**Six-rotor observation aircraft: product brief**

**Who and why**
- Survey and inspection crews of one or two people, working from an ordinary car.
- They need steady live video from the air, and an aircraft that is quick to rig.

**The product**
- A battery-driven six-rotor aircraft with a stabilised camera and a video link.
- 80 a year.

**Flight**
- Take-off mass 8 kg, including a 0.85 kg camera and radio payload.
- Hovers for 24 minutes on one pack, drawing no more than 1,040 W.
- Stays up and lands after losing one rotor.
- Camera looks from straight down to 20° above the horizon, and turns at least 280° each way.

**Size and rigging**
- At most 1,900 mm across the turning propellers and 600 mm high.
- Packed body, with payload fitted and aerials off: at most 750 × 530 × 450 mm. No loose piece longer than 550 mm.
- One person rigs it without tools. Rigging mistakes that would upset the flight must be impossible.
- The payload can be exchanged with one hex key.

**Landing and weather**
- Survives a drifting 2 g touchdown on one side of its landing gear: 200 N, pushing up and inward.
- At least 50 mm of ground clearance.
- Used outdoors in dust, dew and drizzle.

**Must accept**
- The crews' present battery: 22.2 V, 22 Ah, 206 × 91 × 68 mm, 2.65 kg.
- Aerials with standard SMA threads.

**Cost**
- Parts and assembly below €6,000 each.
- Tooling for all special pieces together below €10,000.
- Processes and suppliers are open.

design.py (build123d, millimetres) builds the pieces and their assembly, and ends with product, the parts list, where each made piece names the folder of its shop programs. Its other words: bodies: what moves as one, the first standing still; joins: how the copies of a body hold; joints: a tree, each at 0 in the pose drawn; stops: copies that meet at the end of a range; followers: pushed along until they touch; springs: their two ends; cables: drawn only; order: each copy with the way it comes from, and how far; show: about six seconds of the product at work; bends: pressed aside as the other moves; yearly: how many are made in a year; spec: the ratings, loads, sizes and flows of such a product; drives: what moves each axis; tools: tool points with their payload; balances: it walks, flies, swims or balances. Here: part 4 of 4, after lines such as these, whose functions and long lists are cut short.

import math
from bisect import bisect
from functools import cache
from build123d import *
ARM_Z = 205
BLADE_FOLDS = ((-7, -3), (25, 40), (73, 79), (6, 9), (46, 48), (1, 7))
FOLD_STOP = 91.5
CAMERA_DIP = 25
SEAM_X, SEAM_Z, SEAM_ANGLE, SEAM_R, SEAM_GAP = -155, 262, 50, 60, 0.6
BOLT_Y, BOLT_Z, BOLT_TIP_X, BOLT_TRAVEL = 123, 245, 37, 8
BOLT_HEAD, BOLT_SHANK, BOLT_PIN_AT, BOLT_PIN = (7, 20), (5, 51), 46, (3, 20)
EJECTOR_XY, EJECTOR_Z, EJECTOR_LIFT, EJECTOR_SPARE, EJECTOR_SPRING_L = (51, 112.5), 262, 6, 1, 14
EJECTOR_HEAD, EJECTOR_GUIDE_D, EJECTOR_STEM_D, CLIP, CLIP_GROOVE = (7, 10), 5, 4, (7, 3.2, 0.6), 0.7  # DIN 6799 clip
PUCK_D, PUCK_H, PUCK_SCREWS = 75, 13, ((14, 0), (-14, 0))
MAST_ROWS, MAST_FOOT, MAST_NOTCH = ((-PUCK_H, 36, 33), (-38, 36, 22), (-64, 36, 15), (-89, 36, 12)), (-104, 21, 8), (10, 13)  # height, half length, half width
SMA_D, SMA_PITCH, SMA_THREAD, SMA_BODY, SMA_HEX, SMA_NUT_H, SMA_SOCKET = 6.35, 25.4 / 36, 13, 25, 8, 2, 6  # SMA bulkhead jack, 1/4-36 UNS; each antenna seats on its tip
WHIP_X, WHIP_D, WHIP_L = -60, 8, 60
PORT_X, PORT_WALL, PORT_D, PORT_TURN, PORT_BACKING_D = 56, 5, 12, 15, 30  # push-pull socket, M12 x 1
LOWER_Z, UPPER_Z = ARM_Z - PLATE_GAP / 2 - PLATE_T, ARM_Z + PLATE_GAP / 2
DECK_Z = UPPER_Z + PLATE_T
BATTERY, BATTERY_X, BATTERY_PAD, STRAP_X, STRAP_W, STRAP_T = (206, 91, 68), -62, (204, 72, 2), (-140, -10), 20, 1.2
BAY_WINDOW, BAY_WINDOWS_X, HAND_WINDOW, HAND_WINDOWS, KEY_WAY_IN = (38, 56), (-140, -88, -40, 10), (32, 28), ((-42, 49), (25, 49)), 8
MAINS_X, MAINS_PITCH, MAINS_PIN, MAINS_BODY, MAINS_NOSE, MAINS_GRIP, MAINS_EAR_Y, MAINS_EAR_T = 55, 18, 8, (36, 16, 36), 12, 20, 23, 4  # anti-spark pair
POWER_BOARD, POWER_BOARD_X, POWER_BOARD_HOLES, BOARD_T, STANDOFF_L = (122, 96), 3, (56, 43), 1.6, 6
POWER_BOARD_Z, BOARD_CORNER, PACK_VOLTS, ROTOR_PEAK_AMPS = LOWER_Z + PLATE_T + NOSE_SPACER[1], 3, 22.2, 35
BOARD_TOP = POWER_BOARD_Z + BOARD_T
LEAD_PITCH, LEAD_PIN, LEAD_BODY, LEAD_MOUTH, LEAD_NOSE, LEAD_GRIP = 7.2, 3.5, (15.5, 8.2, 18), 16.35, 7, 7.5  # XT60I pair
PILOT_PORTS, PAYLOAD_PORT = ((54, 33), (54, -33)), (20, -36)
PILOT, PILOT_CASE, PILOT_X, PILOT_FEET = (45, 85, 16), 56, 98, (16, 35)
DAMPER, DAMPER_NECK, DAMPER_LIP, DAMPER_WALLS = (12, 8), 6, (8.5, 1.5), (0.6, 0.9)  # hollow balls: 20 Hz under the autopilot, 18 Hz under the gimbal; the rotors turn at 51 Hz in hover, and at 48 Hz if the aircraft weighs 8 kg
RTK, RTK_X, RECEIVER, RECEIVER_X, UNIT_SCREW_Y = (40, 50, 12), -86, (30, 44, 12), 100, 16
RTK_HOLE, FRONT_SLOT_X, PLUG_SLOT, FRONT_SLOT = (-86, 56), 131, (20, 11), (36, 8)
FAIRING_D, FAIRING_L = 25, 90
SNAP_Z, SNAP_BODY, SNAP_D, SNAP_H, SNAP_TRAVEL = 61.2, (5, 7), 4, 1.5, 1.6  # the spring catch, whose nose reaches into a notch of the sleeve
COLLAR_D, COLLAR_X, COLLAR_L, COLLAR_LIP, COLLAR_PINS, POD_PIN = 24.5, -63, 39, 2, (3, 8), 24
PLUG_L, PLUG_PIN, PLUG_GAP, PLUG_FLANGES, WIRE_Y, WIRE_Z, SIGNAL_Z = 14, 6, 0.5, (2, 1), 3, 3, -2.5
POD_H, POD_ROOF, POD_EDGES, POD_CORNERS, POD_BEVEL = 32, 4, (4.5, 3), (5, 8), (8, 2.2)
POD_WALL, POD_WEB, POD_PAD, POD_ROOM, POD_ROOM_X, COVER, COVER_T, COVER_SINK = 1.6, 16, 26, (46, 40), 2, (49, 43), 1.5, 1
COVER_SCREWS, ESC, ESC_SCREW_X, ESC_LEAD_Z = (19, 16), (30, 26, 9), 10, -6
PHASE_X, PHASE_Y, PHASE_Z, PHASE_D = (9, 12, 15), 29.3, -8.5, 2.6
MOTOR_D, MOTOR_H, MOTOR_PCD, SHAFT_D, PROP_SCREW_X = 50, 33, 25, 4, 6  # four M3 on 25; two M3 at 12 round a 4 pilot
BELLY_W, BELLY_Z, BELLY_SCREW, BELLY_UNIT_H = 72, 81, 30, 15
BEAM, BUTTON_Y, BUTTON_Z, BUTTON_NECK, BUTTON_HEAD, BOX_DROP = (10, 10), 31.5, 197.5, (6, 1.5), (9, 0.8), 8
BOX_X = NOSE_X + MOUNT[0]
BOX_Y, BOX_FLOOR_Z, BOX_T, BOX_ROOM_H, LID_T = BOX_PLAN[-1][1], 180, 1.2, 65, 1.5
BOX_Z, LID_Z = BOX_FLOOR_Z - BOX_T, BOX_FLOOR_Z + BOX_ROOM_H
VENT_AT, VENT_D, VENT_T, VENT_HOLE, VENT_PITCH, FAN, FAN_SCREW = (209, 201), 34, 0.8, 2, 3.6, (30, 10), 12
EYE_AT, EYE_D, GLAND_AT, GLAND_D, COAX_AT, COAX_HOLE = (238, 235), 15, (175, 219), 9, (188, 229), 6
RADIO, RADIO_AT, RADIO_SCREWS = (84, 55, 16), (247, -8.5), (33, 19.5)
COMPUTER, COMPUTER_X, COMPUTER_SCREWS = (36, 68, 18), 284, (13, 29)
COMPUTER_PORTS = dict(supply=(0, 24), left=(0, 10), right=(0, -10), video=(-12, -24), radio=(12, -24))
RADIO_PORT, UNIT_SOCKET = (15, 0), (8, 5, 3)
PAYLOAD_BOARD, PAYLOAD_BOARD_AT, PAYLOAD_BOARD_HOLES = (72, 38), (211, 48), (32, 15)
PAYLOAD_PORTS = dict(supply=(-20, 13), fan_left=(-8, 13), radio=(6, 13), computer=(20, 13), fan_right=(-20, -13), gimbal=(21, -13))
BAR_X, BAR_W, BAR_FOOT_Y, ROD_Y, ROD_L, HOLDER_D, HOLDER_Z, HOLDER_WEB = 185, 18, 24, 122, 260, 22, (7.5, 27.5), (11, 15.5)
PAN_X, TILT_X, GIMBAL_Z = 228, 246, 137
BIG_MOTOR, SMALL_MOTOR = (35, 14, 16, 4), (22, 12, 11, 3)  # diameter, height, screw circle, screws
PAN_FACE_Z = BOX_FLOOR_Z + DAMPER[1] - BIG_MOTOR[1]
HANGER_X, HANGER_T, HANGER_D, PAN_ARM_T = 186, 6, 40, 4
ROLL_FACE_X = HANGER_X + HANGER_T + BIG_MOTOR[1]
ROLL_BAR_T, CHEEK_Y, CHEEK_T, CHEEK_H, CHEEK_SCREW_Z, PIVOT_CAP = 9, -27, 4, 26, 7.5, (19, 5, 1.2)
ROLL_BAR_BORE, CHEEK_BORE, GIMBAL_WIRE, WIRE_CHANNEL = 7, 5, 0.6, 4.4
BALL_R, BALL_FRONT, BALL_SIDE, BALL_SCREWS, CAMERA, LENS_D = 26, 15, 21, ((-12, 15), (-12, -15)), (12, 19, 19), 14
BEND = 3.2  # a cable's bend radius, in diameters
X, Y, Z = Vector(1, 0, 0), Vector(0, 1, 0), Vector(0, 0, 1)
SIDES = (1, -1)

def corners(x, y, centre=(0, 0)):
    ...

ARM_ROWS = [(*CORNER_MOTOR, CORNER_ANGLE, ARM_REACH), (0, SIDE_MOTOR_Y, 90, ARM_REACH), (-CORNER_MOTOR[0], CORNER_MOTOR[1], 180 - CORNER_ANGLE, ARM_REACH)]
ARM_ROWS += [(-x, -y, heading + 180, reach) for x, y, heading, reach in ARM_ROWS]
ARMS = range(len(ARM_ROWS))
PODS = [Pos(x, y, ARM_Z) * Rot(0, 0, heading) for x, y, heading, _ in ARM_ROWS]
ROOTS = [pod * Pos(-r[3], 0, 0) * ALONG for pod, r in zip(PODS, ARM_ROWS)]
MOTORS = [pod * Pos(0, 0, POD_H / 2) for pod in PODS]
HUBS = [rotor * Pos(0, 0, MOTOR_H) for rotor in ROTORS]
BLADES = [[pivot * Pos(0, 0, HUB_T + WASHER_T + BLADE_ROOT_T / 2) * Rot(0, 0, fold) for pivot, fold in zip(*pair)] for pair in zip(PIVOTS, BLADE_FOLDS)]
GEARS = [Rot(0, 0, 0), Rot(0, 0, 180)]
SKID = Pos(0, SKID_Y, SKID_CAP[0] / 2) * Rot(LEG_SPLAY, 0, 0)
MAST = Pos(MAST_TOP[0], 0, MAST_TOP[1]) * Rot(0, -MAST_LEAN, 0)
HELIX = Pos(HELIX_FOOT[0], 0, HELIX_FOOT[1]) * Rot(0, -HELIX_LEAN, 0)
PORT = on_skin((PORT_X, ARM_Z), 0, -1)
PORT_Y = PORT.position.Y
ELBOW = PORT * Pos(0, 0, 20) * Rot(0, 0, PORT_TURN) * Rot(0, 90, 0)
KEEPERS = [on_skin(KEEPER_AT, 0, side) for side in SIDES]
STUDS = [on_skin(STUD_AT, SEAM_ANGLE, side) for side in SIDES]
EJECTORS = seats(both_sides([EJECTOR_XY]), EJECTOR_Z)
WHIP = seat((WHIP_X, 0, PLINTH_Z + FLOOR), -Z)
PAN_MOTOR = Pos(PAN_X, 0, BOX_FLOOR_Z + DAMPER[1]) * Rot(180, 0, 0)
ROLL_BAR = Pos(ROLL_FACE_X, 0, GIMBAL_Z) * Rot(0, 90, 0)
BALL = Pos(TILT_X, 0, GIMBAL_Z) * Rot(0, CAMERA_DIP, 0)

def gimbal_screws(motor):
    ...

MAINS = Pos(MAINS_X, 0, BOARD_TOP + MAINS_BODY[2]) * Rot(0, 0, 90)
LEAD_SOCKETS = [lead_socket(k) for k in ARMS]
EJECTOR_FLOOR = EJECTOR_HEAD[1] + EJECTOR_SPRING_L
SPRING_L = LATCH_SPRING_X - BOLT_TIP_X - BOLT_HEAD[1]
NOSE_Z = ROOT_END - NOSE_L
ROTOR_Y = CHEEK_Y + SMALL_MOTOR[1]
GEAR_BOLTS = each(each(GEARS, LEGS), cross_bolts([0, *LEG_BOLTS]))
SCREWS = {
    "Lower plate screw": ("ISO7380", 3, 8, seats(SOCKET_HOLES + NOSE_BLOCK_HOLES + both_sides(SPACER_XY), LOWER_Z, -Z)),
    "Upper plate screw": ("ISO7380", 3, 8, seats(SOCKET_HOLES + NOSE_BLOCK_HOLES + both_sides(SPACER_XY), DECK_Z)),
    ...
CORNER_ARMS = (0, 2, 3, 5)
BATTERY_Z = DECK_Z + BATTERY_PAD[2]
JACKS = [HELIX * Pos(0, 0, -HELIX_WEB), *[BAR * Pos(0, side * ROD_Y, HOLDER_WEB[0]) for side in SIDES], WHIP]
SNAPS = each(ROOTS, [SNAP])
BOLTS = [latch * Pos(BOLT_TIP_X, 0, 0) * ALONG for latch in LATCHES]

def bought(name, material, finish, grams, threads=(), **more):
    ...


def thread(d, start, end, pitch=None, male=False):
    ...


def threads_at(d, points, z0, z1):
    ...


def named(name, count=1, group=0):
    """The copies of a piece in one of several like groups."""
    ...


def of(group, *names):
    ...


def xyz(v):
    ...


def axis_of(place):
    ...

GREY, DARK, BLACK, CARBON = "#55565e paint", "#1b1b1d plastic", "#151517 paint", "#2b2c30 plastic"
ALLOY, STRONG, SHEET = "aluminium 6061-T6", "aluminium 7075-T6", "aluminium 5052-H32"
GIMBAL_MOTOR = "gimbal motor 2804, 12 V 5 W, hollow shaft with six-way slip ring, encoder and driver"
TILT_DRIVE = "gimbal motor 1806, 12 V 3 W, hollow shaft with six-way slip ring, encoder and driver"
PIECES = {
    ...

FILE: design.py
    "Side camera": bought("barrel camera 15 mm, 5 V 0.5 W", ALLOY, "#0c1410 plastic", 8),
    "Data radio": bought("two-antenna data radio 12 V 10 W, with Ethernet", ALLOY, "aluminium", 95, threads_at(2, corners(*RADIO_SCREWS), RADIO[2], RADIO[2] - 4)),
    "Video computer": bought("video computer 5 V 7 W, with three video inputs, CAN and Ethernet", ALLOY, BLACK, 60, threads_at(2, corners(*COMPUTER_SCREWS), 0, 4)),
    "Gimbal stator": bought(GIMBAL_MOTOR, ALLOY, BLACK, 24, threads_at(2, gimbal_screws(BIG_MOTOR), 0, 4)),
    "Gimbal rotor": bought(GIMBAL_MOTOR, ALLOY, BLACK, 17, threads_at(2, gimbal_screws(BIG_MOTOR), BIG_MOTOR[1], BIG_MOTOR[1] - 4)),
    "Tilt stator": bought(TILT_DRIVE, ALLOY, BLACK, 10, threads_at(2, gimbal_screws(SMALL_MOTOR), 0, 4)),
    "Tilt rotor": bought(TILT_DRIVE, ALLOY, BLACK, 8, threads_at(2, gimbal_screws(SMALL_MOTOR), SMALL_MOTOR[1], SMALL_MOTOR[1] - 4)),
    "Camera": bought("19 mm video camera 12 V 1 W with lens, twisted-pair output and inertial sensor", "ABS", DARK, 12, [thread(2, (0, CAMERA[1] / 2, 0), (0, CAMERA[1] / 2 - 4, 0))]),
    **{name: {"bought": f"{standard} {'' if standard == 'TAPPING' else 'M'}{d}x{length}", "finish": "blackened steel" if name in ("Pivot screw", "Propeller screw") else "stainless steel"} for name, (standard, d, length, _) in SCREWS.items()},
}

ARM_TUBES = named("Arm tube", 6)
BLADE_NAMES = [named("Anticlockwise blade" if k % 2 else "Clockwise blade", 2, k // 2) for k in ARMS]
CATCHES = ["Left keeper-1", "Right keeper-1", "Left stud-1", "Right stud-1"]
BOLT_NAMES, EJECTOR_NAMES, SNAP_NAMES = ("left bolt", "right bolt"), ("left ejector", "right ejector"), [f"sleeve catch {k + 1}" for k in ARMS]
BOARD_SPACERS, BOX_STANDOFFS = named("Round spacer", 10)[4:], named("Standoff", 4)
SHELLS, LEDGES, LATCH_NAMES = ([f"{hand} {name}-1" for hand in ("Left", "Right")] for name in ("shell", "ledge", "latch"))

BODIES = {
    "frame": ["Lower plate-1"],
    **{f"rotor {k + 1}": of(k, "Motor bell", "Motor ring", "Motor shaft", "Hub", "Hub cap") + named("Pivot screw", 2, k) + named("Propeller screw", 2, k) + named("Blade washer", 4, k)
       + named("Pivot bush", 2, k) + named("Wave washer", 2, k) for k in ARMS},
    **{f"blade {k + 1}{letter}": [blade] for k in ARMS for letter, blade in zip("ab", BLADE_NAMES[k])},
    "pan": ["Gimbal rotor-1", "Pan arm-1", "Gimbal stator-2", *named("Pan arm screw", 4), *named("Roll motor screw", 4)],
    "roll": ["Gimbal rotor-2", "Roll bar-1", "Cable bush-1", "Cheek-1", "Pivot cap-1", "Tilt stator-1", *named("Roll bar screw", 4), *named("Cheek screw", 2), *named("Tilt motor screw", 3)],
    "camera": ["Tilt rotor-1", "Camera cup-1", "Camera cover-1", "Camera-1", "Camera screw-1", *named("Camera cup screw", 3), *named("Camera cover screw", 2)],
    "hatch": ["Hatch-1", *CATCHES, *named("Insert", 8), *named("Catch screw", 8)],
    **{name: of(k, "Latch bolt", "Latch pin") for k, name in enumerate(BOLT_NAMES)},
    **{name: of(k, "Ejector", "Ejector clip") for k, name in enumerate(EJECTOR_NAMES)},
    **{name: of(k, "Sleeve catch") for k, name in enumerate(SNAP_NAMES)},
}

JOINS = [
    *[[piece, shell, "glue"] for k, shell in enumerate(SHELLS) for piece in ("Keel tape-1", "Saddle-1", "Plinth-1", "Gasket-1", LEDGES[k], LATCH_NAMES[k])],
    *[[catch, "Hatch-1", "glue"] for catch in CATCHES],  # the adhesive sets with the hatch latched on shims, so that each catch finds its own place
    ["Socket backing-1", SHELLS[1], "glue"],  # like the latches, bedded in a gap-filling adhesive: the formed flank is thinner than drawn
    [*SHELLS, "glue"], ["Battery pad-1", "Upper plate-1", "glue"], ["Box beam-1", "Box-1", "glue"], ["Cable bush-1", "Roll bar-1", "glue"], ["Bend relief-1", "Payload plug-1", "press"],
    ["Cable tie-1", "Cable grommet-1", "tie"],
    ["Pivot cap-1", "Cheek-1", "glue"],  # a dab of silicone, so that it can be prised off
    ["Payload plug-1", "Payload socket-1", "press"],  # latched by its own sleeve and drawn by hand
    ["Battery plug-1", "Battery socket-1", "press"], *[[*of(k, "Lead plug", "Lead socket"), "press"] for k in ARMS],  # held by their sprung contacts and drawn by hand
    *[[socket, "Power board-1", "solder"] for socket in ("Battery socket-1", *named("Lead socket", 6))],
    *[[insert, catch, "press"] for k, catch in enumerate(CATCHES) for insert in named("Insert", 2, k)],  # knurled and set hot
    *[[insert, *of(k, "Gear bracket"), "press"] for k in range(2) for insert in named("Gear insert", 2, k)],  # knurled and set hot
    *[[*of(k, "Latch pin", "Latch bolt"), "press"] for k in range(2)],
    *[[standoff, "Box-1", "press"] for standoff in BOX_STANDOFFS],  # self-clinching
    *[[eye, "Box-1", "glue"] for eye in named("Side camera", 2)],  # the shoulder is bedded in silicone, which seals it and can be cut
    *[[strap, "Battery-1", "tie"] for strap in named("Battery strap", 2)],  # drawn tight in a buckle and closed by hook and loop
    *[[*of(k, a, b), "glue"] for k in ARMS for a, b in (("Fairing", "Arm root"), ("Pod collar", "Motor pod"), ("Lead seal", "Motor pod"))],
    *[[*of(k, "Arm socket", "Arm root"), "clamp"] for k in ARMS],
    *[[bush, *of(k, "Motor pod"), "glue"] for k in ARMS for bush in named("Motor bush", 4, k)],
    *[[ARM_TUBES[k], fitting, "glue"] for k in ARMS for fitting in of(k, "Ferrule", "Pod collar")],
    *[[*of(k, a, b), "press"] for k in ARMS for a, b in (("Arm key", "Arm root"), ("Code pin", "Arm root"), ("Blanking pin", "Ferrule"), ("Sleeve catch body", "Ferrule"))],
    *[[pin, *of(k, "Ferrule"), "press"] for k in ARMS for pin in named("Tube pin", 2, k)],  # and bedded in the tube's wet epoxy
    *[[*of(k, a), *of(k // share, b), how] for k in range(4) for a, b, share, how in (("Leg", "Tee", 1, "glue"), ("Leg", "Gear bracket", 2, "glue"), ("Tee", "Skid", 2, "glue"), ("Skid cap", "Skid", 2, "press"))],
]


def hinge(name, on, moves, at, axis, **more):
    return {"name": name, "type": "hinge", "on": on, "moves": moves, "at": xyz(at), "axis": xyz(axis), **more}


def slide(name, at, axis, span, **more):
    return {"name": name, "type": "slide", "on": "frame", "moves": name, "at": xyz(at), "axis": xyz(axis), "range": span, **more}


FOLDS = [(f"fold {k + 1}{letter}", k, j) for k in ARMS for j, letter in enumerate("ab")]
JOINTS = [
    *[hinge(f"rotor {k + 1}", "frame", f"rotor {k + 1}", HUBS[k].position, Z) for k in ARMS],
    *[hinge(name, f"rotor {k + 1}", name.replace("fold", "blade"), BLADES[k][j].position, Z, range=[-FOLD_STOP - BLADE_FOLDS[k][j], FOLD_STOP - BLADE_FOLDS[k][j]],
            holds_by=[named("Blade washer", 2, 2 * k + j)[1], BLADE_NAMES[k][j]]) for name, k, j in FOLDS],  # the wave washer presses the upper washer on the blade
    hinge("camera pan", "frame", "pan", (PAN_X, 0, PAN_FACE_Z), Z, range=[-320, 320]),
    hinge("camera roll", "pan", "roll", ROLL_BAR.position, X, range=[-35, 35]),
    hinge("camera tilt", "roll", "camera", BALL.position, Y, range=[-30 - CAMERA_DIP, 90 - CAMERA_DIP]),
    *[slide(name, bolt.position, X, [0, BOLT_TRAVEL]) for name, bolt in zip(BOLT_NAMES, BOLTS)],  # greased
    *[slide(name, ejector.position, Z, [-EJECTOR_SPARE, EJECTOR_LIFT]) for name, ejector in zip(EJECTOR_NAMES, EJECTORS)],
    *[slide(name, SNAPS[k].position, -Z, [0, SNAP_TRAVEL], holds_by=of(k, "Sleeve catch body", "Sleeve catch")) for k, name in enumerate(SNAP_NAMES)],
    slide("hatch", (0, 0, SEAM_Z), Z, [0, 90], loose=True, after={name: BOLT_TRAVEL for name in BOLT_NAMES}),  # no guide: it lifts right off
]
STOPS = [
    *[{"joint": name, "at": side * FOLD_STOP - BLADE_FOLDS[k][j], "between": [BLADE_NAMES[k][j], f"Hub-{k + 1}"]} for name, k, j in FOLDS for side in SIDES],
    *[{"joint": name, "at": at, "between": [f"Latch pin-{k + 1}", LATCH_NAMES[k]]} for k, name in enumerate(BOLT_NAMES) for at in (0, BOLT_TRAVEL)],
    *[{"joint": name, "at": at, "between": [*of(k, piece), LATCH_NAMES[k]]} for k, name in enumerate(EJECTOR_NAMES) for at, piece in ((-EJECTOR_SPARE, "Ejector"), (EJECTOR_LIFT, "Ejector clip"))],
    *[{"joint": name, "at": at, "between": of(k, "Sleeve catch", "Sleeve catch body")} for k, name in enumerate(SNAP_NAMES) for at in (0, SNAP_TRAVEL)],
]
DRIVES = [
    *[{"joint": f"rotor {k + 1}", "by": of(k, "Motor stator", "Motor ring"), "rated": 0.65, "peak": 1.0, "speed": 4400 * 6, "brake": False} for k in ARMS],
    {"joint": "camera pan", "by": ["Gimbal stator-1", "Gimbal rotor-1"], "rated": 0.04, "peak": 0.06, "speed": 90, "brake": False},
    {"joint": "camera roll", "by": ["Gimbal stator-2", "Gimbal rotor-2"], "rated": 0.04, "peak": 0.06, "speed": 90, "brake": False},
    {"joint": "camera tilt", "by": ["Tilt stator-1", "Tilt rotor-1"], "rated": 0.015, "peak": 0.025, "speed": 90, "brake": False},
]


# ---------------------------------------------------------------- wiring
def lead(d, colour, *points, body="frame", frame=Location()):
    """A cable along straight runs, joined by bends of a little over three diameters."""
    points = [(frame * Pos(Vector(p))).position for p in points]
    ways = [(b - a).normalized() for a, b in zip(points, points[1:])]
    through = [(points[0], ways[0])]
    for corner, u, v in zip(points[1:], ways, ways[1:]):
        back = BEND * d * math.tan(math.radians(u.get_angle(v) / 2))
        through += [(corner - u * back, u), (corner + v * back, v)]
    through.append((points[-1], ways[-1]))
    kept = [spot for spot, before in zip(through, [None] + through) if not before or (spot[0] - before[0]).length > 0.3]
    return {"d": d, "finish": f"{colour} rubber", "through": [[body, xyz(p), xyz(way)] for p, way in kept]}


def point(place, *local):
    return (place * Pos(*local)).position


PAYLOAD_TOP, PILOT_Z = BOX_Z + STANDOFF_L + BOARD_T, DECK_Z + DAMPER[1] + PILOT[2] / 2
ARM_WIRES = (("red", 3.4, -1, WIRE_Z), ("black", 3.4, 1, WIRE_Z), ("white", 1.6, 0, SIGNAL_Z))

def arm_leads(k):
    leads, reach = [], ARM_ROWS[k][3]
    for colour, d, side, z in ARM_WIRES:
        plug, way = point(LEAD_SOCKETS[k], -side * LEAD_PITCH / 2, 0, LEAD_GRIP), axis_of(ROOTS[k])
        start, high, low = (point(ROOTS[k], *p) for p in ((-z, side * WIRE_Y, NOSE_Z - PLUG_L), (-z, side * WIRE_Y, -FAIRING_L / 3), (ARM_Z - plug.Z, side * LEAD_PITCH / 2, -FAIRING_L)))
        corner = [low + way * ((plug.X - low.X) / way.X)] if k in CORNER_ARMS else []
        leads.append(lead(d, colour, start, high, low, *corner, plug))
        run = ((NOSE_Z + PLUG_L - reach, z), (COLLAR_X, z), (COLLAR_X + COLLAR_L - 6, ESC_LEAD_Z), (POD_ROOM_X - ESC[0] / 2, ESC_LEAD_Z))
        leads.append(lead(d, colour, *[(along, side * WIRE_Y, up) for along, up in run], frame=PODS[k]))
    for x in PHASE_X:
        leads.append(lead(PHASE_D, "black", (x, math.sqrt((MOTOR_D / 2 - 3) ** 2 - x * x), POD_H / 2 + 1.6), (x, PHASE_Y, POD_H / 2 + 1.6), (x, PHASE_Y, PHASE_Z), (x, ESC[1] / 2, PHASE_Z), frame=PODS[k]))
    return leads


def payload_port(name, z=PAYLOAD_TOP):
    return PAYLOAD_BOARD_AT[0] + PAYLOAD_PORTS[name][0], PAYLOAD_BOARD_AT[1] + PAYLOAD_PORTS[name][1], z


def from_port(name, colour, z, *points, d=2):
    return lead(d, colour, payload_port(name), payload_port(name, z), *points)


def to_computer(name, z):
    """The last two points of a lead that comes down from the height z into a socket of the video computer."""
    x, y = COMPUTER_PORTS[name]
    return (COMPUTER_X + x, y, z), (COMPUTER_X + x, y, BOX_FLOOR_Z + COMPUTER[2] + UNIT_SOCKET[2])


def gimbal_wires(across, *points, **more):
    """Supply, return, the CAN pair and the video pair, side by side."""
    colours = ("red", "black", "white", "blue", "yellow", "green")
    return [lead(GIMBAL_WIRE, colour, *[Vector(p) + across * (GIMBAL_WIRE + 0.05) * (k - 2.5) for p in points], **more) for k, colour in enumerate(colours)]


BATTERY_TOP, PILOT_BACK, PILOT_FRONT = BATTERY_Z + BATTERY[2], PILOT_X - PILOT[0] / 2, PILOT_X + PILOT[0] / 2
PORT_TAIL = point(PORT, -PORT_D / 2, 1, -11.5)
COAX_LOOP = ((148, 112, 224), (148, 104, 264), (167, 100, 264), (167, 97, COAX_AT[1]))
RADIO_SOCKET = Vector(*RADIO_AT) + Vector(*RADIO_PORT, LID_Z - RADIO[2] - UNIT_SOCKET[2])
FAN_Y, FAN_TOP = BOX_Y - BOX_T - FAN[1] / 2, VENT_AT[1] + FAN[0] / 2
# Rails. 22.2 V: battery (22 Ah, 550 A) > 8 AWG pair > keyed anti-spark plug, the main isolator > power board with its six shunts; 47 A in hover, 140 A at full thrust, 218 A peak.
#   The rotor feeds have no fuse, which would drop the aircraft: the pack's cut-out and the controllers' current limits guard them.
#   Each rotor: power board > XT60I plug > 14 AWG pair, 35 A peak > arm connector > 50 A speed controller, limited to 35 A > three phase leads; throttle by the white lead from the autopilot, through the board and the same plugs.
#   The controllers stop when that signal stops: the arming button on the puck and the remote motor cut on the control receiver both end it. There are no brakes or rotor encoders.
#   5 V 3 A, twice, each behind a 2 A fuse: power board > autopilot > puck, satellite receiver, control receiver and belly unit, each by its own cable.
#   12 V 3 A, with a 4 A fuse at each end: power board > payload socket > outside cable > payload board > data radio, and through the slip rings the gimbal camera and the three gimbal motors with their drivers and encoders.
#   5 V 3 A: payload board > both fans and the video computer, which feeds the side cameras.
# Signals. CAN: autopilot > power board > outside cable > payload board > video computer and gimbal.
#   Video: gimbal camera > video pair through the slip rings > video computer, as do the side cameras; video computer > Ethernet lead > data radio > rod antennas. Commands for the camera come back the same way.
#   Control: the whip under the belly, clear of all metal and in sight of the ground > coaxial lead > control receiver > autopilot.
CABLES = [
    *[cable for k in ARMS for cable in arm_leads(k)],
    *[lead(6.5, colour, (MAINS_X - 43, y, BATTERY_TOP), (MAINS_X - 43, y, BATTERY_TOP + 22), (MAINS_X, y, BATTERY_TOP + 22), (MAINS_X, y, MAINS.position.Z + MAINS_GRIP)) for colour, y in (("red", MAINS_PITCH / 2), ("black", -MAINS_PITCH / 2))],
    *[lead(3, "grey", (x, y, BOARD_TOP), (x, y, PILOT_Z), (x + 13, 0.7 * y, PILOT_Z), (PILOT_BACK, 0.7 * y, PILOT_Z)) for x, y in PILOT_PORTS],
    lead(3, "black", (PILOT_X, -PILOT_CASE / 2, PILOT_Z), (PILOT_X, -RTK_HOLE[1], PILOT_Z), (-190, -RTK_HOLE[1], PILOT_Z), point(MAST, 0, 0, -112), point(MAST, 0, 0, -PUCK_H)),
    lead(2.5, "grey", (PILOT_X, PILOT_CASE / 2, PILOT_Z), (PILOT_X, RTK_HOLE[1], PILOT_Z), (*RTK_HOLE, PILOT_Z), (*RTK_HOLE, LOWER_Z + 8), (RTK_X, RTK[1] / 2, LOWER_Z + 8)),
    lead(2.5, "black", (RTK_X - RTK[0] / 2, 0, LOWER_Z + 8), (-180, 0, LOWER_Z + 8), point(JACKS[0], 0, 0, -SMA_BODY - 30), point(JACKS[0], 0, 0, -SMA_BODY)),
    lead(2.5, "grey", (RECEIVER_X + RECEIVER[0] / 2, 10, LOWER_Z + 8), (FRONT_SLOT_X, 10, LOWER_Z + 8), (FRONT_SLOT_X, 10, PILOT_Z), (PILOT_FRONT, 10, PILOT_Z)),
    lead(1.8, "black", point(WHIP, 0, 0, -SMA_BODY), (WHIP_X, 0, LOWER_Z - 5), (0, -10, LOWER_Z - 5), (FRONT_SLOT_X, -10, LOWER_Z - 5), (FRONT_SLOT_X, -10, LOWER_Z + 8), (RECEIVER_X + RECEIVER[0] / 2, -10, LOWER_Z + 8)),
    lead(2.5, "grey", (0, 0, BELLY_Z + 22), (0, 0, LOWER_Z - 9), (FRONT_SLOT_X, 0, LOWER_Z - 9), (FRONT_SLOT_X, 0, PILOT_Z), (PILOT_FRONT, 0, PILOT_Z)),
    lead(3, "black", PORT_TAIL, (PAYLOAD_PORT[0], PORT_TAIL.Y, PORT_TAIL.Z), (*PAYLOAD_PORT, PORT_TAIL.Z), (*PAYLOAD_PORT, BOARD_TOP)),
    lead(4.5, "black", point(ELBOW, 0, 0, 24), point(ELBOW, 0, 0, 75), (GLAND_AT[0], PORT_Y - 14, GLAND_AT[1] + 7), (GLAND_AT[0], -BOX_Y - 25, GLAND_AT[1]), (GLAND_AT[0], -50, GLAND_AT[1]),
         (payload_port("supply")[0], 0, GLAND_AT[1]), payload_port("supply", GLAND_AT[1]), payload_port("supply")),
    from_port("fan_left", "red", FAN_TOP + 7, (payload_port("fan_left")[0], FAN_Y, FAN_TOP + 7), (payload_port("fan_left")[0], FAN_Y, FAN_TOP)),
    from_port("fan_right", "red", 206, (VENT_AT[0], 0, 206), (VENT_AT[0], -50, FAN_TOP + 8), (VENT_AT[0], -FAN_Y, FAN_TOP + 8), (VENT_AT[0], -FAN_Y, FAN_TOP)),
    from_port("radio", "grey", LID_Z - 8, (payload_port("radio")[0], RADIO_AT[1] + RADIO[1] / 2, LID_Z - 8), d=3),
    from_port("computer", "grey", 212, *to_computer("supply", 212), d=3),
    lead(2.5, "blue", RADIO_SOCKET, (RADIO_SOCKET.X, RADIO_SOCKET.Y, 213), *to_computer("radio", 213)),
    lead(2, "yellow", point(PAN_MOTOR, 0, 2, 0), (PAN_X, -2, 210), *to_computer("video", 210)),
    *[lead(2, "grey", (EYE_AT[0], side * (BOX_Y - 20), EYE_AT[1]), (EYE_AT[0], side * 48, EYE_AT[1]), (EYE_AT[0] + 12, side * 44, 219), *to_computer(name, 219)) for side, name in zip(SIDES, ("left", "right"))],
    *[lead(2.8, "black", point(jack, 0, 0, -SMA_BODY), (BAR_X, side * ROD_Y, 217), *slack, (COAX_AT[0], side * (BOX_Y + 12), COAX_AT[1]), (COAX_AT[0], side * 60, COAX_AT[1]), (COAX_AT[0], RADIO_AT[1] + side * 16, LID_Z - 8),
           (RADIO_AT[0] - RADIO[0] / 2, RADIO_AT[1] + side * 16, LID_Z - 8)) for side, jack, slack in zip(SIDES, JACKS[1:3], (COAX_LOOP, ()))],
    from_port("gimbal", "black", 204, (PAN_X, 1.5, 204), point(PAN_MOTOR, 0, -1.5, 0), d=3),
    *gimbal_wires(Y, (PAN_X, 0, PAN_FACE_Z), (PAN_X, 0, PAN_FACE_Z - 6.5), (HANGER_X + 1.5, 0, PAN_FACE_Z - 6.5), (HANGER_X + 1.5, 0, GIMBAL_Z), (HANGER_X + HANGER_T + 0.5, 0, GIMBAL_Z), body="pan"),
    *gimbal_wires(Z, ROLL_BAR.position, (ROLL_FACE_X + ROLL_BAR_T + 1.5, 0, GIMBAL_Z), (ROLL_FACE_X + ROLL_BAR_T + 1.5, CHEEK_Y + 3, GIMBAL_Z), (TILT_X - SMALL_MOTOR[0] / 2, CHEEK_Y + 3, GIMBAL_Z), body="roll"),
    *gimbal_wires(Z, (0, ROTOR_Y, 0), (0, -CAMERA[1] / 2, 0), body="camera", frame=BALL),
]


# ---------------------------------------------------------------- order of assembly
def put(names, way=None, travel=0):
    step = {"put": names if isinstance(names, list) else [names]}
    return {**step, "from": xyz(way), "travel": travel} if way is not None else step


def fasten(name, count=None, group=0, travel=None):
    """Steps that drive a group of screws, those of one direction together."""
    length, places = SCREWS[name][2:]
    count, ways = count or len(places), {}
    for copy, place in zip(named(name, count, group), places[group * count:]):
        ways.setdefault(tuple(xyz(axis_of(place))), []).append(copy)
    return [put(names, way, travel or length + 3) for way, names in ways.items()]


def group(name, *steps):
    return {"group": name, "steps": list(steps)}


def gear_steps(k):
    side, leg = SIDES[k], axis_of(GEARS[k] * SKID)
    out = axis_of(GEAR_BOLTS[6 * k])
    return [
        group(f"gear {k + 1}", put(of(k, "Skid")), *[put(tee, X * side * end, 150) for tee, end in zip(named("Tee", 2, k), SIDES)], put(named("Leg", 2, k), leg, 35), put(of(k, "Gear bracket"), leg, 40), put(named("Gear insert", 2, k), Z, 10),
              put(named("Gear nut", 6, k), -out, 8), *fasten("Gear bolt", 6, k), *[put(cap, X * side * end, 28) for cap, end in zip(named("Skid cap", 2, k), SIDES)]),
        put(f"@gear {k + 1}", -Z, 30)]


def root_steps(k):
    """The root's leads pass through the socket with their plug on, and are plugged in through the nearest window of the upper plate."""
    out, mouth = axis_of(ROOTS[k]), LEAD_SOCKETS[k]
    back, window = axis_of(mouth) * (LEAD_NOSE + 0.5), min((x for x, _ in HAND_WINDOWS), key=lambda x: abs(x - mouth.position.X))
    return [
        group(f"root {k + 1}", put(of(k, "Arm root")), put(of(k, "Arm key", "Code pin"), out, 10), put(of(k, "Root plug"), out, 60), *fasten("Root plug screw", 1, k), put(of(k, "Fairing"), -out, 120)),
        put(f"@root {k + 1}", out, 130),
        {"put": of(k, "Lead plug"), "path": [xyz(back), [0, 0, LEAD_BODY[1] + 1], xyz(X * (window - mouth.position.X) - back), [0, 0, 30]]}]


def arm_steps(k):
    """The bonds set on a fixture that holds the ferrule by its keyway and the pod by its motor face. Nose and thread are greased."""
    out = axis_of(ROOTS[k])
    motor = of(k, "Motor base", "Motor stator", "Motor shaft", "Motor ring", "Motor bell") + named("Motor bearing", 2, k)
    return [
        group(f"controller {k + 1}", put(of(k, "Pod cover")), put(of(k, "Speed controller"), Z, 10), *fasten("Controller screw", 2, k)),
        group(f"pod {k + 1}", put(of(k, "Motor pod")), put(named("Motor bush", 4, k), -Z, 6)),
        group(f"arm {k + 1}", put(of(k, "Ferrule")), put(of(k, "Blanking pin"), -out, 8), put(of(k, "Arm seal"), -out, 10), put(of(k, "Sleeve ring"), out, 40), put(of(k, "Sleeve catch body", "Sleeve catch"), Z, 10),
              {**put(of(k, "Lock sleeve"), out, 65), "aside": {name: [0, 0, -SNAP_TRAVEL] for name in of(k, "Sleeve catch")}},
              put(ARM_TUBES[k], out, 40), *[put(pin, -Z * side, 8) for pin, side in zip(named("Tube pin", 2, k), SIDES)],
              put(of(k, "Pod collar"), out, 42), *fasten("Collar screw", 2, k), put(f"@pod {k + 1}", out, 35), *fasten("Pod screw", 1, k), put(of(k, "Arm plug"), -out, 20), *fasten("Arm plug screw", 1, k),
              put(motor, Z, 10), *fasten("Motor screw", 4, k), {"put": of(k, "Lead seal"), "in_place": "poured"}, put(f"@controller {k + 1}", -Z, 20), *fasten("Cover screw", 4, k)),
        put(f"@arm {k + 1}", out, 50)]


def propeller_steps(k):
    thrust = named("Blade washer", 4, k)
    return [
        group(f"propeller {k + 1}", put(of(k, "Hub")), put(named("Pivot bush", 2, k), Z, 10), put(thrust[0::2], Z, 10), put(BLADE_NAMES[k], Z, 20), put(thrust[1::2], Z, 10),
              put(named("Wave washer", 2, k), Z, 10), put(of(k, "Hub cap"), Z, 10), *fasten("Pivot screw", 2, k)),
        put(f"@propeller {k + 1}", Z, 20), *fasten("Propeller screw", 2, k)]


def latch_steps(k):
    return [
        group(f"latch {k + 1}", put(LATCH_NAMES[k]), put(of(k, "Latch spring"), -X, 40), put(of(k, "Latch bolt"), -X, 50), put(of(k, "Latch pin"), Y * SIDES[k], 22),
              put(of(k, "Ejector spring"), Z, 25), put(of(k, "Ejector"), Z, 40), put(of(k, "Ejector clip"), -X, 8)),
        put(f"@latch {k + 1}", Y * -SIDES[k], 25), *fasten("Latch screw", 2, k)]


def catch_steps(k):
    out = axis_of((KEEPERS + STUDS)[k])
    return [group(f"catch {k + 1}", put(CATCHES[k]), put(named("Insert", 2, k), out, 6)), put(f"@catch {k + 1}", -out, 15), *fasten("Catch screw", 2, k)]


ORDER = [
    group("power", put("Power board-1"), put(["Battery socket-1", *named("Lead socket", 6)], Z, 6)),
    group("deck", put("Upper plate-1"), put([*named("Plug slot grommet", 3), "Front slot grommet-2"], Z, 5), put(named("Autopilot damper", 4), Z, 8), put("Autopilot-1", Z, 10), put("Battery pad-1", Z, 5)),
    group("centre", put("Lower plate-1"), put(BOARD_SPACERS, Z, 10), put("Front slot grommet-1", Z, 5), put(named("Gear post", 4), -Z, 10), *fasten("Post screw"), put([*named("Arm socket", 6), *named("Plate spacer", 4), "Nose block-1"], Z, 10),
          *fasten("Lower plate screw"), put("@power", Z, 35), put(["Satellite receiver-1", "Control receiver-1"], Z, 35), *fasten("Power board screw"), *fasten("Battery socket screw"), *fasten("Receiver screw"),
          put(named("Board nut", 6) + named("Receiver nut", 4), -Z, 6),
          put("@deck", Z, 20), *fasten("Upper plate screw")),
    group("foot", put("Plinth-1"), put("Belly mount-1", -Z, 10), *fasten("Belly mount screw"), put("Antenna jack-4", Z, 15), put("Jack nut-3", -Z, 13)),
    group("right half", put(SHELLS[1]), put(LEDGES[1], Y, 40), put("Socket backing-1", -axis_of(PORT), 10), put("Payload socket-1", axis_of(PORT), 20), put("Socket nut-1", -axis_of(PORT), 14)),
    put(SHELLS[0]), put(LEDGES[0], -Y, 40), put(["Keel tape-1", "Saddle-1"], -Y, 30), put("@right half", -Y, 30), put(named("Stud grommet", 2), Z, 10), put("@foot", -Z, 45),
    {"put": ["@centre"], "path": [[0, 0, 2], [-18, 0, 0], [0, 0, 220]]},
    *gear_steps(0), *gear_steps(1), put(named("Gear washer", 4), -Z, 5), *fasten("Gear screw"), *fasten("Pillar screw", travel=85),
    put("Belly unit-1", -Z, 30), *fasten("Belly unit screw"), put("Whip antenna-1", -Z, 10),
    *[step for k in ARMS for step in root_steps(k)], *fasten("Root screw"), *fasten("Pinch screw"),  # each root is set with its key upright, then pinched
    group("mast", put("Mast-1"), put("Satellite puck-1", axis_of(MAST), 10), *fasten("Puck screw", travel=-MAST_FOOT[0])), put("@mast", axis_of(MAST), 60), *fasten("Mast screw"),
    put("Antenna base-1", axis_of(HELIX), 10), put("Antenna jack-1", -axis_of(HELIX), 18), put("Helical antenna-1", axis_of(HELIX), 10),
    *latch_steps(0), *latch_steps(1), {"put": ["Gasket-1"], "in_place": "wound"},  # stuck along the rim from its roll
    put(named("Round spacer", 4), X, 8), put("Payload mount-1", X, 10), *fasten("Mount screw"), put(named("Button spacer", 2), X, 5), put(named("Button washer", 2), X, 5), *fasten("Button screw"),
    *[step for k in ARMS for step in arm_steps(k)],
    group("pan head", put("Gimbal plate-1"), put(named("Gimbal damper", 4), -Z, 8), put(["Gimbal stator-1", "Gimbal rotor-1"], -Z, 20), *fasten("Pan motor screw")),
    group("hanger", put("Pan arm-1"), put(["Gimbal stator-2", "Gimbal rotor-2"], X, 20), *fasten("Roll motor screw"), put("Roll bar-1", X, 10), *fasten("Roll bar screw"), put("Cable bush-1", X, 12)),
    group("lens half", put("Camera cover-1"), put("Camera-1", -Y, 25), *fasten("Camera screw")),
    group("camera head", put("Cheek-1"), put(["Tilt stator-1", "Tilt rotor-1"], Y, 10), *fasten("Tilt motor screw"), put("Pivot cap-1", -Y, 8), put("Camera cup-1", Y, 12), *fasten("Camera cup screw"),
          put("@lens half", Y, 25), *fasten("Camera cover screw")),
    group("lid", put("Lid-1"), put("Antenna bar-1", Z, 10), *fasten("Bar screw"), put("Data radio-1", -Z, 10), *fasten("Radio screw"), *fasten("Spare screw"), put(named("Spare nut", 4), -Z, 5),
          put(["Antenna jack-2", "Antenna jack-3"], -Z, 25), put(named("Jack nut", 2), Z, 15)),
    group("box", put("Box-1"), put(BOX_STANDOFFS, -Z, 10), put("Cable grommet-1", -Y, 10), {"put": ["Cable tie-1"], "in_place": "tied"},
          put("Box beam-1", Z, 20), put("Payload hook-1", -X, 10), *fasten("Box screw"),
          *[step for k, side in enumerate(SIDES) for step in (put(of(k, "Fan"), Y * -side, 10), put(of(k, "Grille", "Coax grommet"), Y * side, 5))], *fasten("Fan screw"),
          *[put(named("Fan nut", 2, k), Y * -side, 6) for k, side in enumerate(SIDES)],
          put("@pan head", Z, 80), put("Payload board-1", Z, 70), *fasten("Payload board screw"), *[put(of(k, "Side camera"), Y * -side, 10) for k, side in enumerate(SIDES)],
          put("Video computer-1", Z, 70), *fasten("Computer screw"), put(named("Lid spacer", 4), Z, 70), *fasten("Box floor screw"),
          put("@hanger", -Z, 10), *fasten("Pan arm screw"), put("@camera head", -Y, 70), *fasten("Cheek screw"), put("@lid", Z, 30), *fasten("Lid screw")),
    {"put": ["@box"], "path": [[0, 0, BOX_DROP], [30, 0, 0]]}, *fasten("Hook screw"), put(named("Rod antenna", 2), Z, 15),
    group("elbow", put("Payload plug-1"), put("Bend relief-1", axis_of(ELBOW), 10)), put("@elbow", axis_of(PORT), 12),
    put("Battery-1", Z, 140), {"put": named("Battery strap", 2), "in_place": "threaded"}, put("Battery plug-1", Z, 14),
    group("cover", put("Hatch-1"), *[step for k in range(4) for step in catch_steps(k)]),
    {**put("@cover", Z, 100), "aside": {name: [BOLT_TRAVEL, 0, 0] for name in named("Latch bolt", 2) + named("Latch pin", 2)}},
    *[step for k in ARMS for step in propeller_steps(k)],
]


def spin(turns):
    return {f"rotor {k + 1}": 360 * turns * (1 if k % 2 else -1) for k in ARMS}


product = {
    "name": "Hexacopter with nose camera box",
    "yearly": 80,
    "pieces": PIECES,
    "bodies": BODIES,
    "joins": JOINS,
    "joints": JOINTS,
    "stops": STOPS,
    "drives": DRIVES,
    "springs": [*[{"copy": f"Latch spring-{k + 1}", "from": ["frame", xyz(point(bolt, 0, 0, BOLT_HEAD[1] + SPRING_L))], "to": [BOLT_NAMES[k], xyz(point(bolt, 0, 0, BOLT_HEAD[1]))]} for k, bolt in enumerate(BOLTS)],
                *[{"copy": f"Ejector spring-{k + 1}", "from": ["frame", xyz(point(top, 0, 0, -EJECTOR_FLOOR))], "to": [EJECTOR_NAMES[k], xyz(point(top, 0, 0, -EJECTOR_HEAD[1]))]} for k, top in enumerate(EJECTORS)]],
    "followers": [{"joint": name, "between": [f"Ejector-{k + 1}", CATCHES[k]], "toward": 1} for k, name in enumerate(EJECTOR_NAMES)],
    "bends": [["Stud grommet-1", "Left stud-1"], ["Stud grommet-2", "Right stud-1"], ["Gasket-1", "Hatch-1"]],
    "cables": CABLES,
    "order": ORDER,
    "tools": [{"on": "Payload mount-1", "at": [BOX_X, 0, ARM_Z], "payload_kg": 0.85}],
    "balances": True,  # it flies
    "show": [
        {"move": {**spin(1), **{name: -BLADE_FOLDS[k][j] for name, k, j in FOLDS}}, "seconds": 1.2},
        {"move": {**spin(4), "camera pan": -60, "camera tilt": -45, "camera roll": 20}, "seconds": 1.5, "steady": True},
        {"move": {**spin(8), "camera pan": 90, "camera tilt": 65, "camera roll": -20}, "seconds": 2, "steady": True},
        {"move": {**spin(11), "camera pan": 0, "camera tilt": 0, "camera roll": 0}, "seconds": 1.5, "steady": True},
    ],
    "spec": {"grams": 8000, "volts": PACK_VOLTS, "watts": 1040, "run_hours": 0.4,
             "loads": [*[{"on": pod, "newtons": 35, "way": xyz(Z), "at": xyz(motor.position)} for pod, motor in zip(named("Motor pod", 2), MOTORS)],
                       {"on": "Skid-1", "newtons": 200, "way": xyz(Vector(0, -0.8, 1).normalized()), "at": xyz(SKID.position)}]},  # a drifting touchdown on one skid at 2 g
}
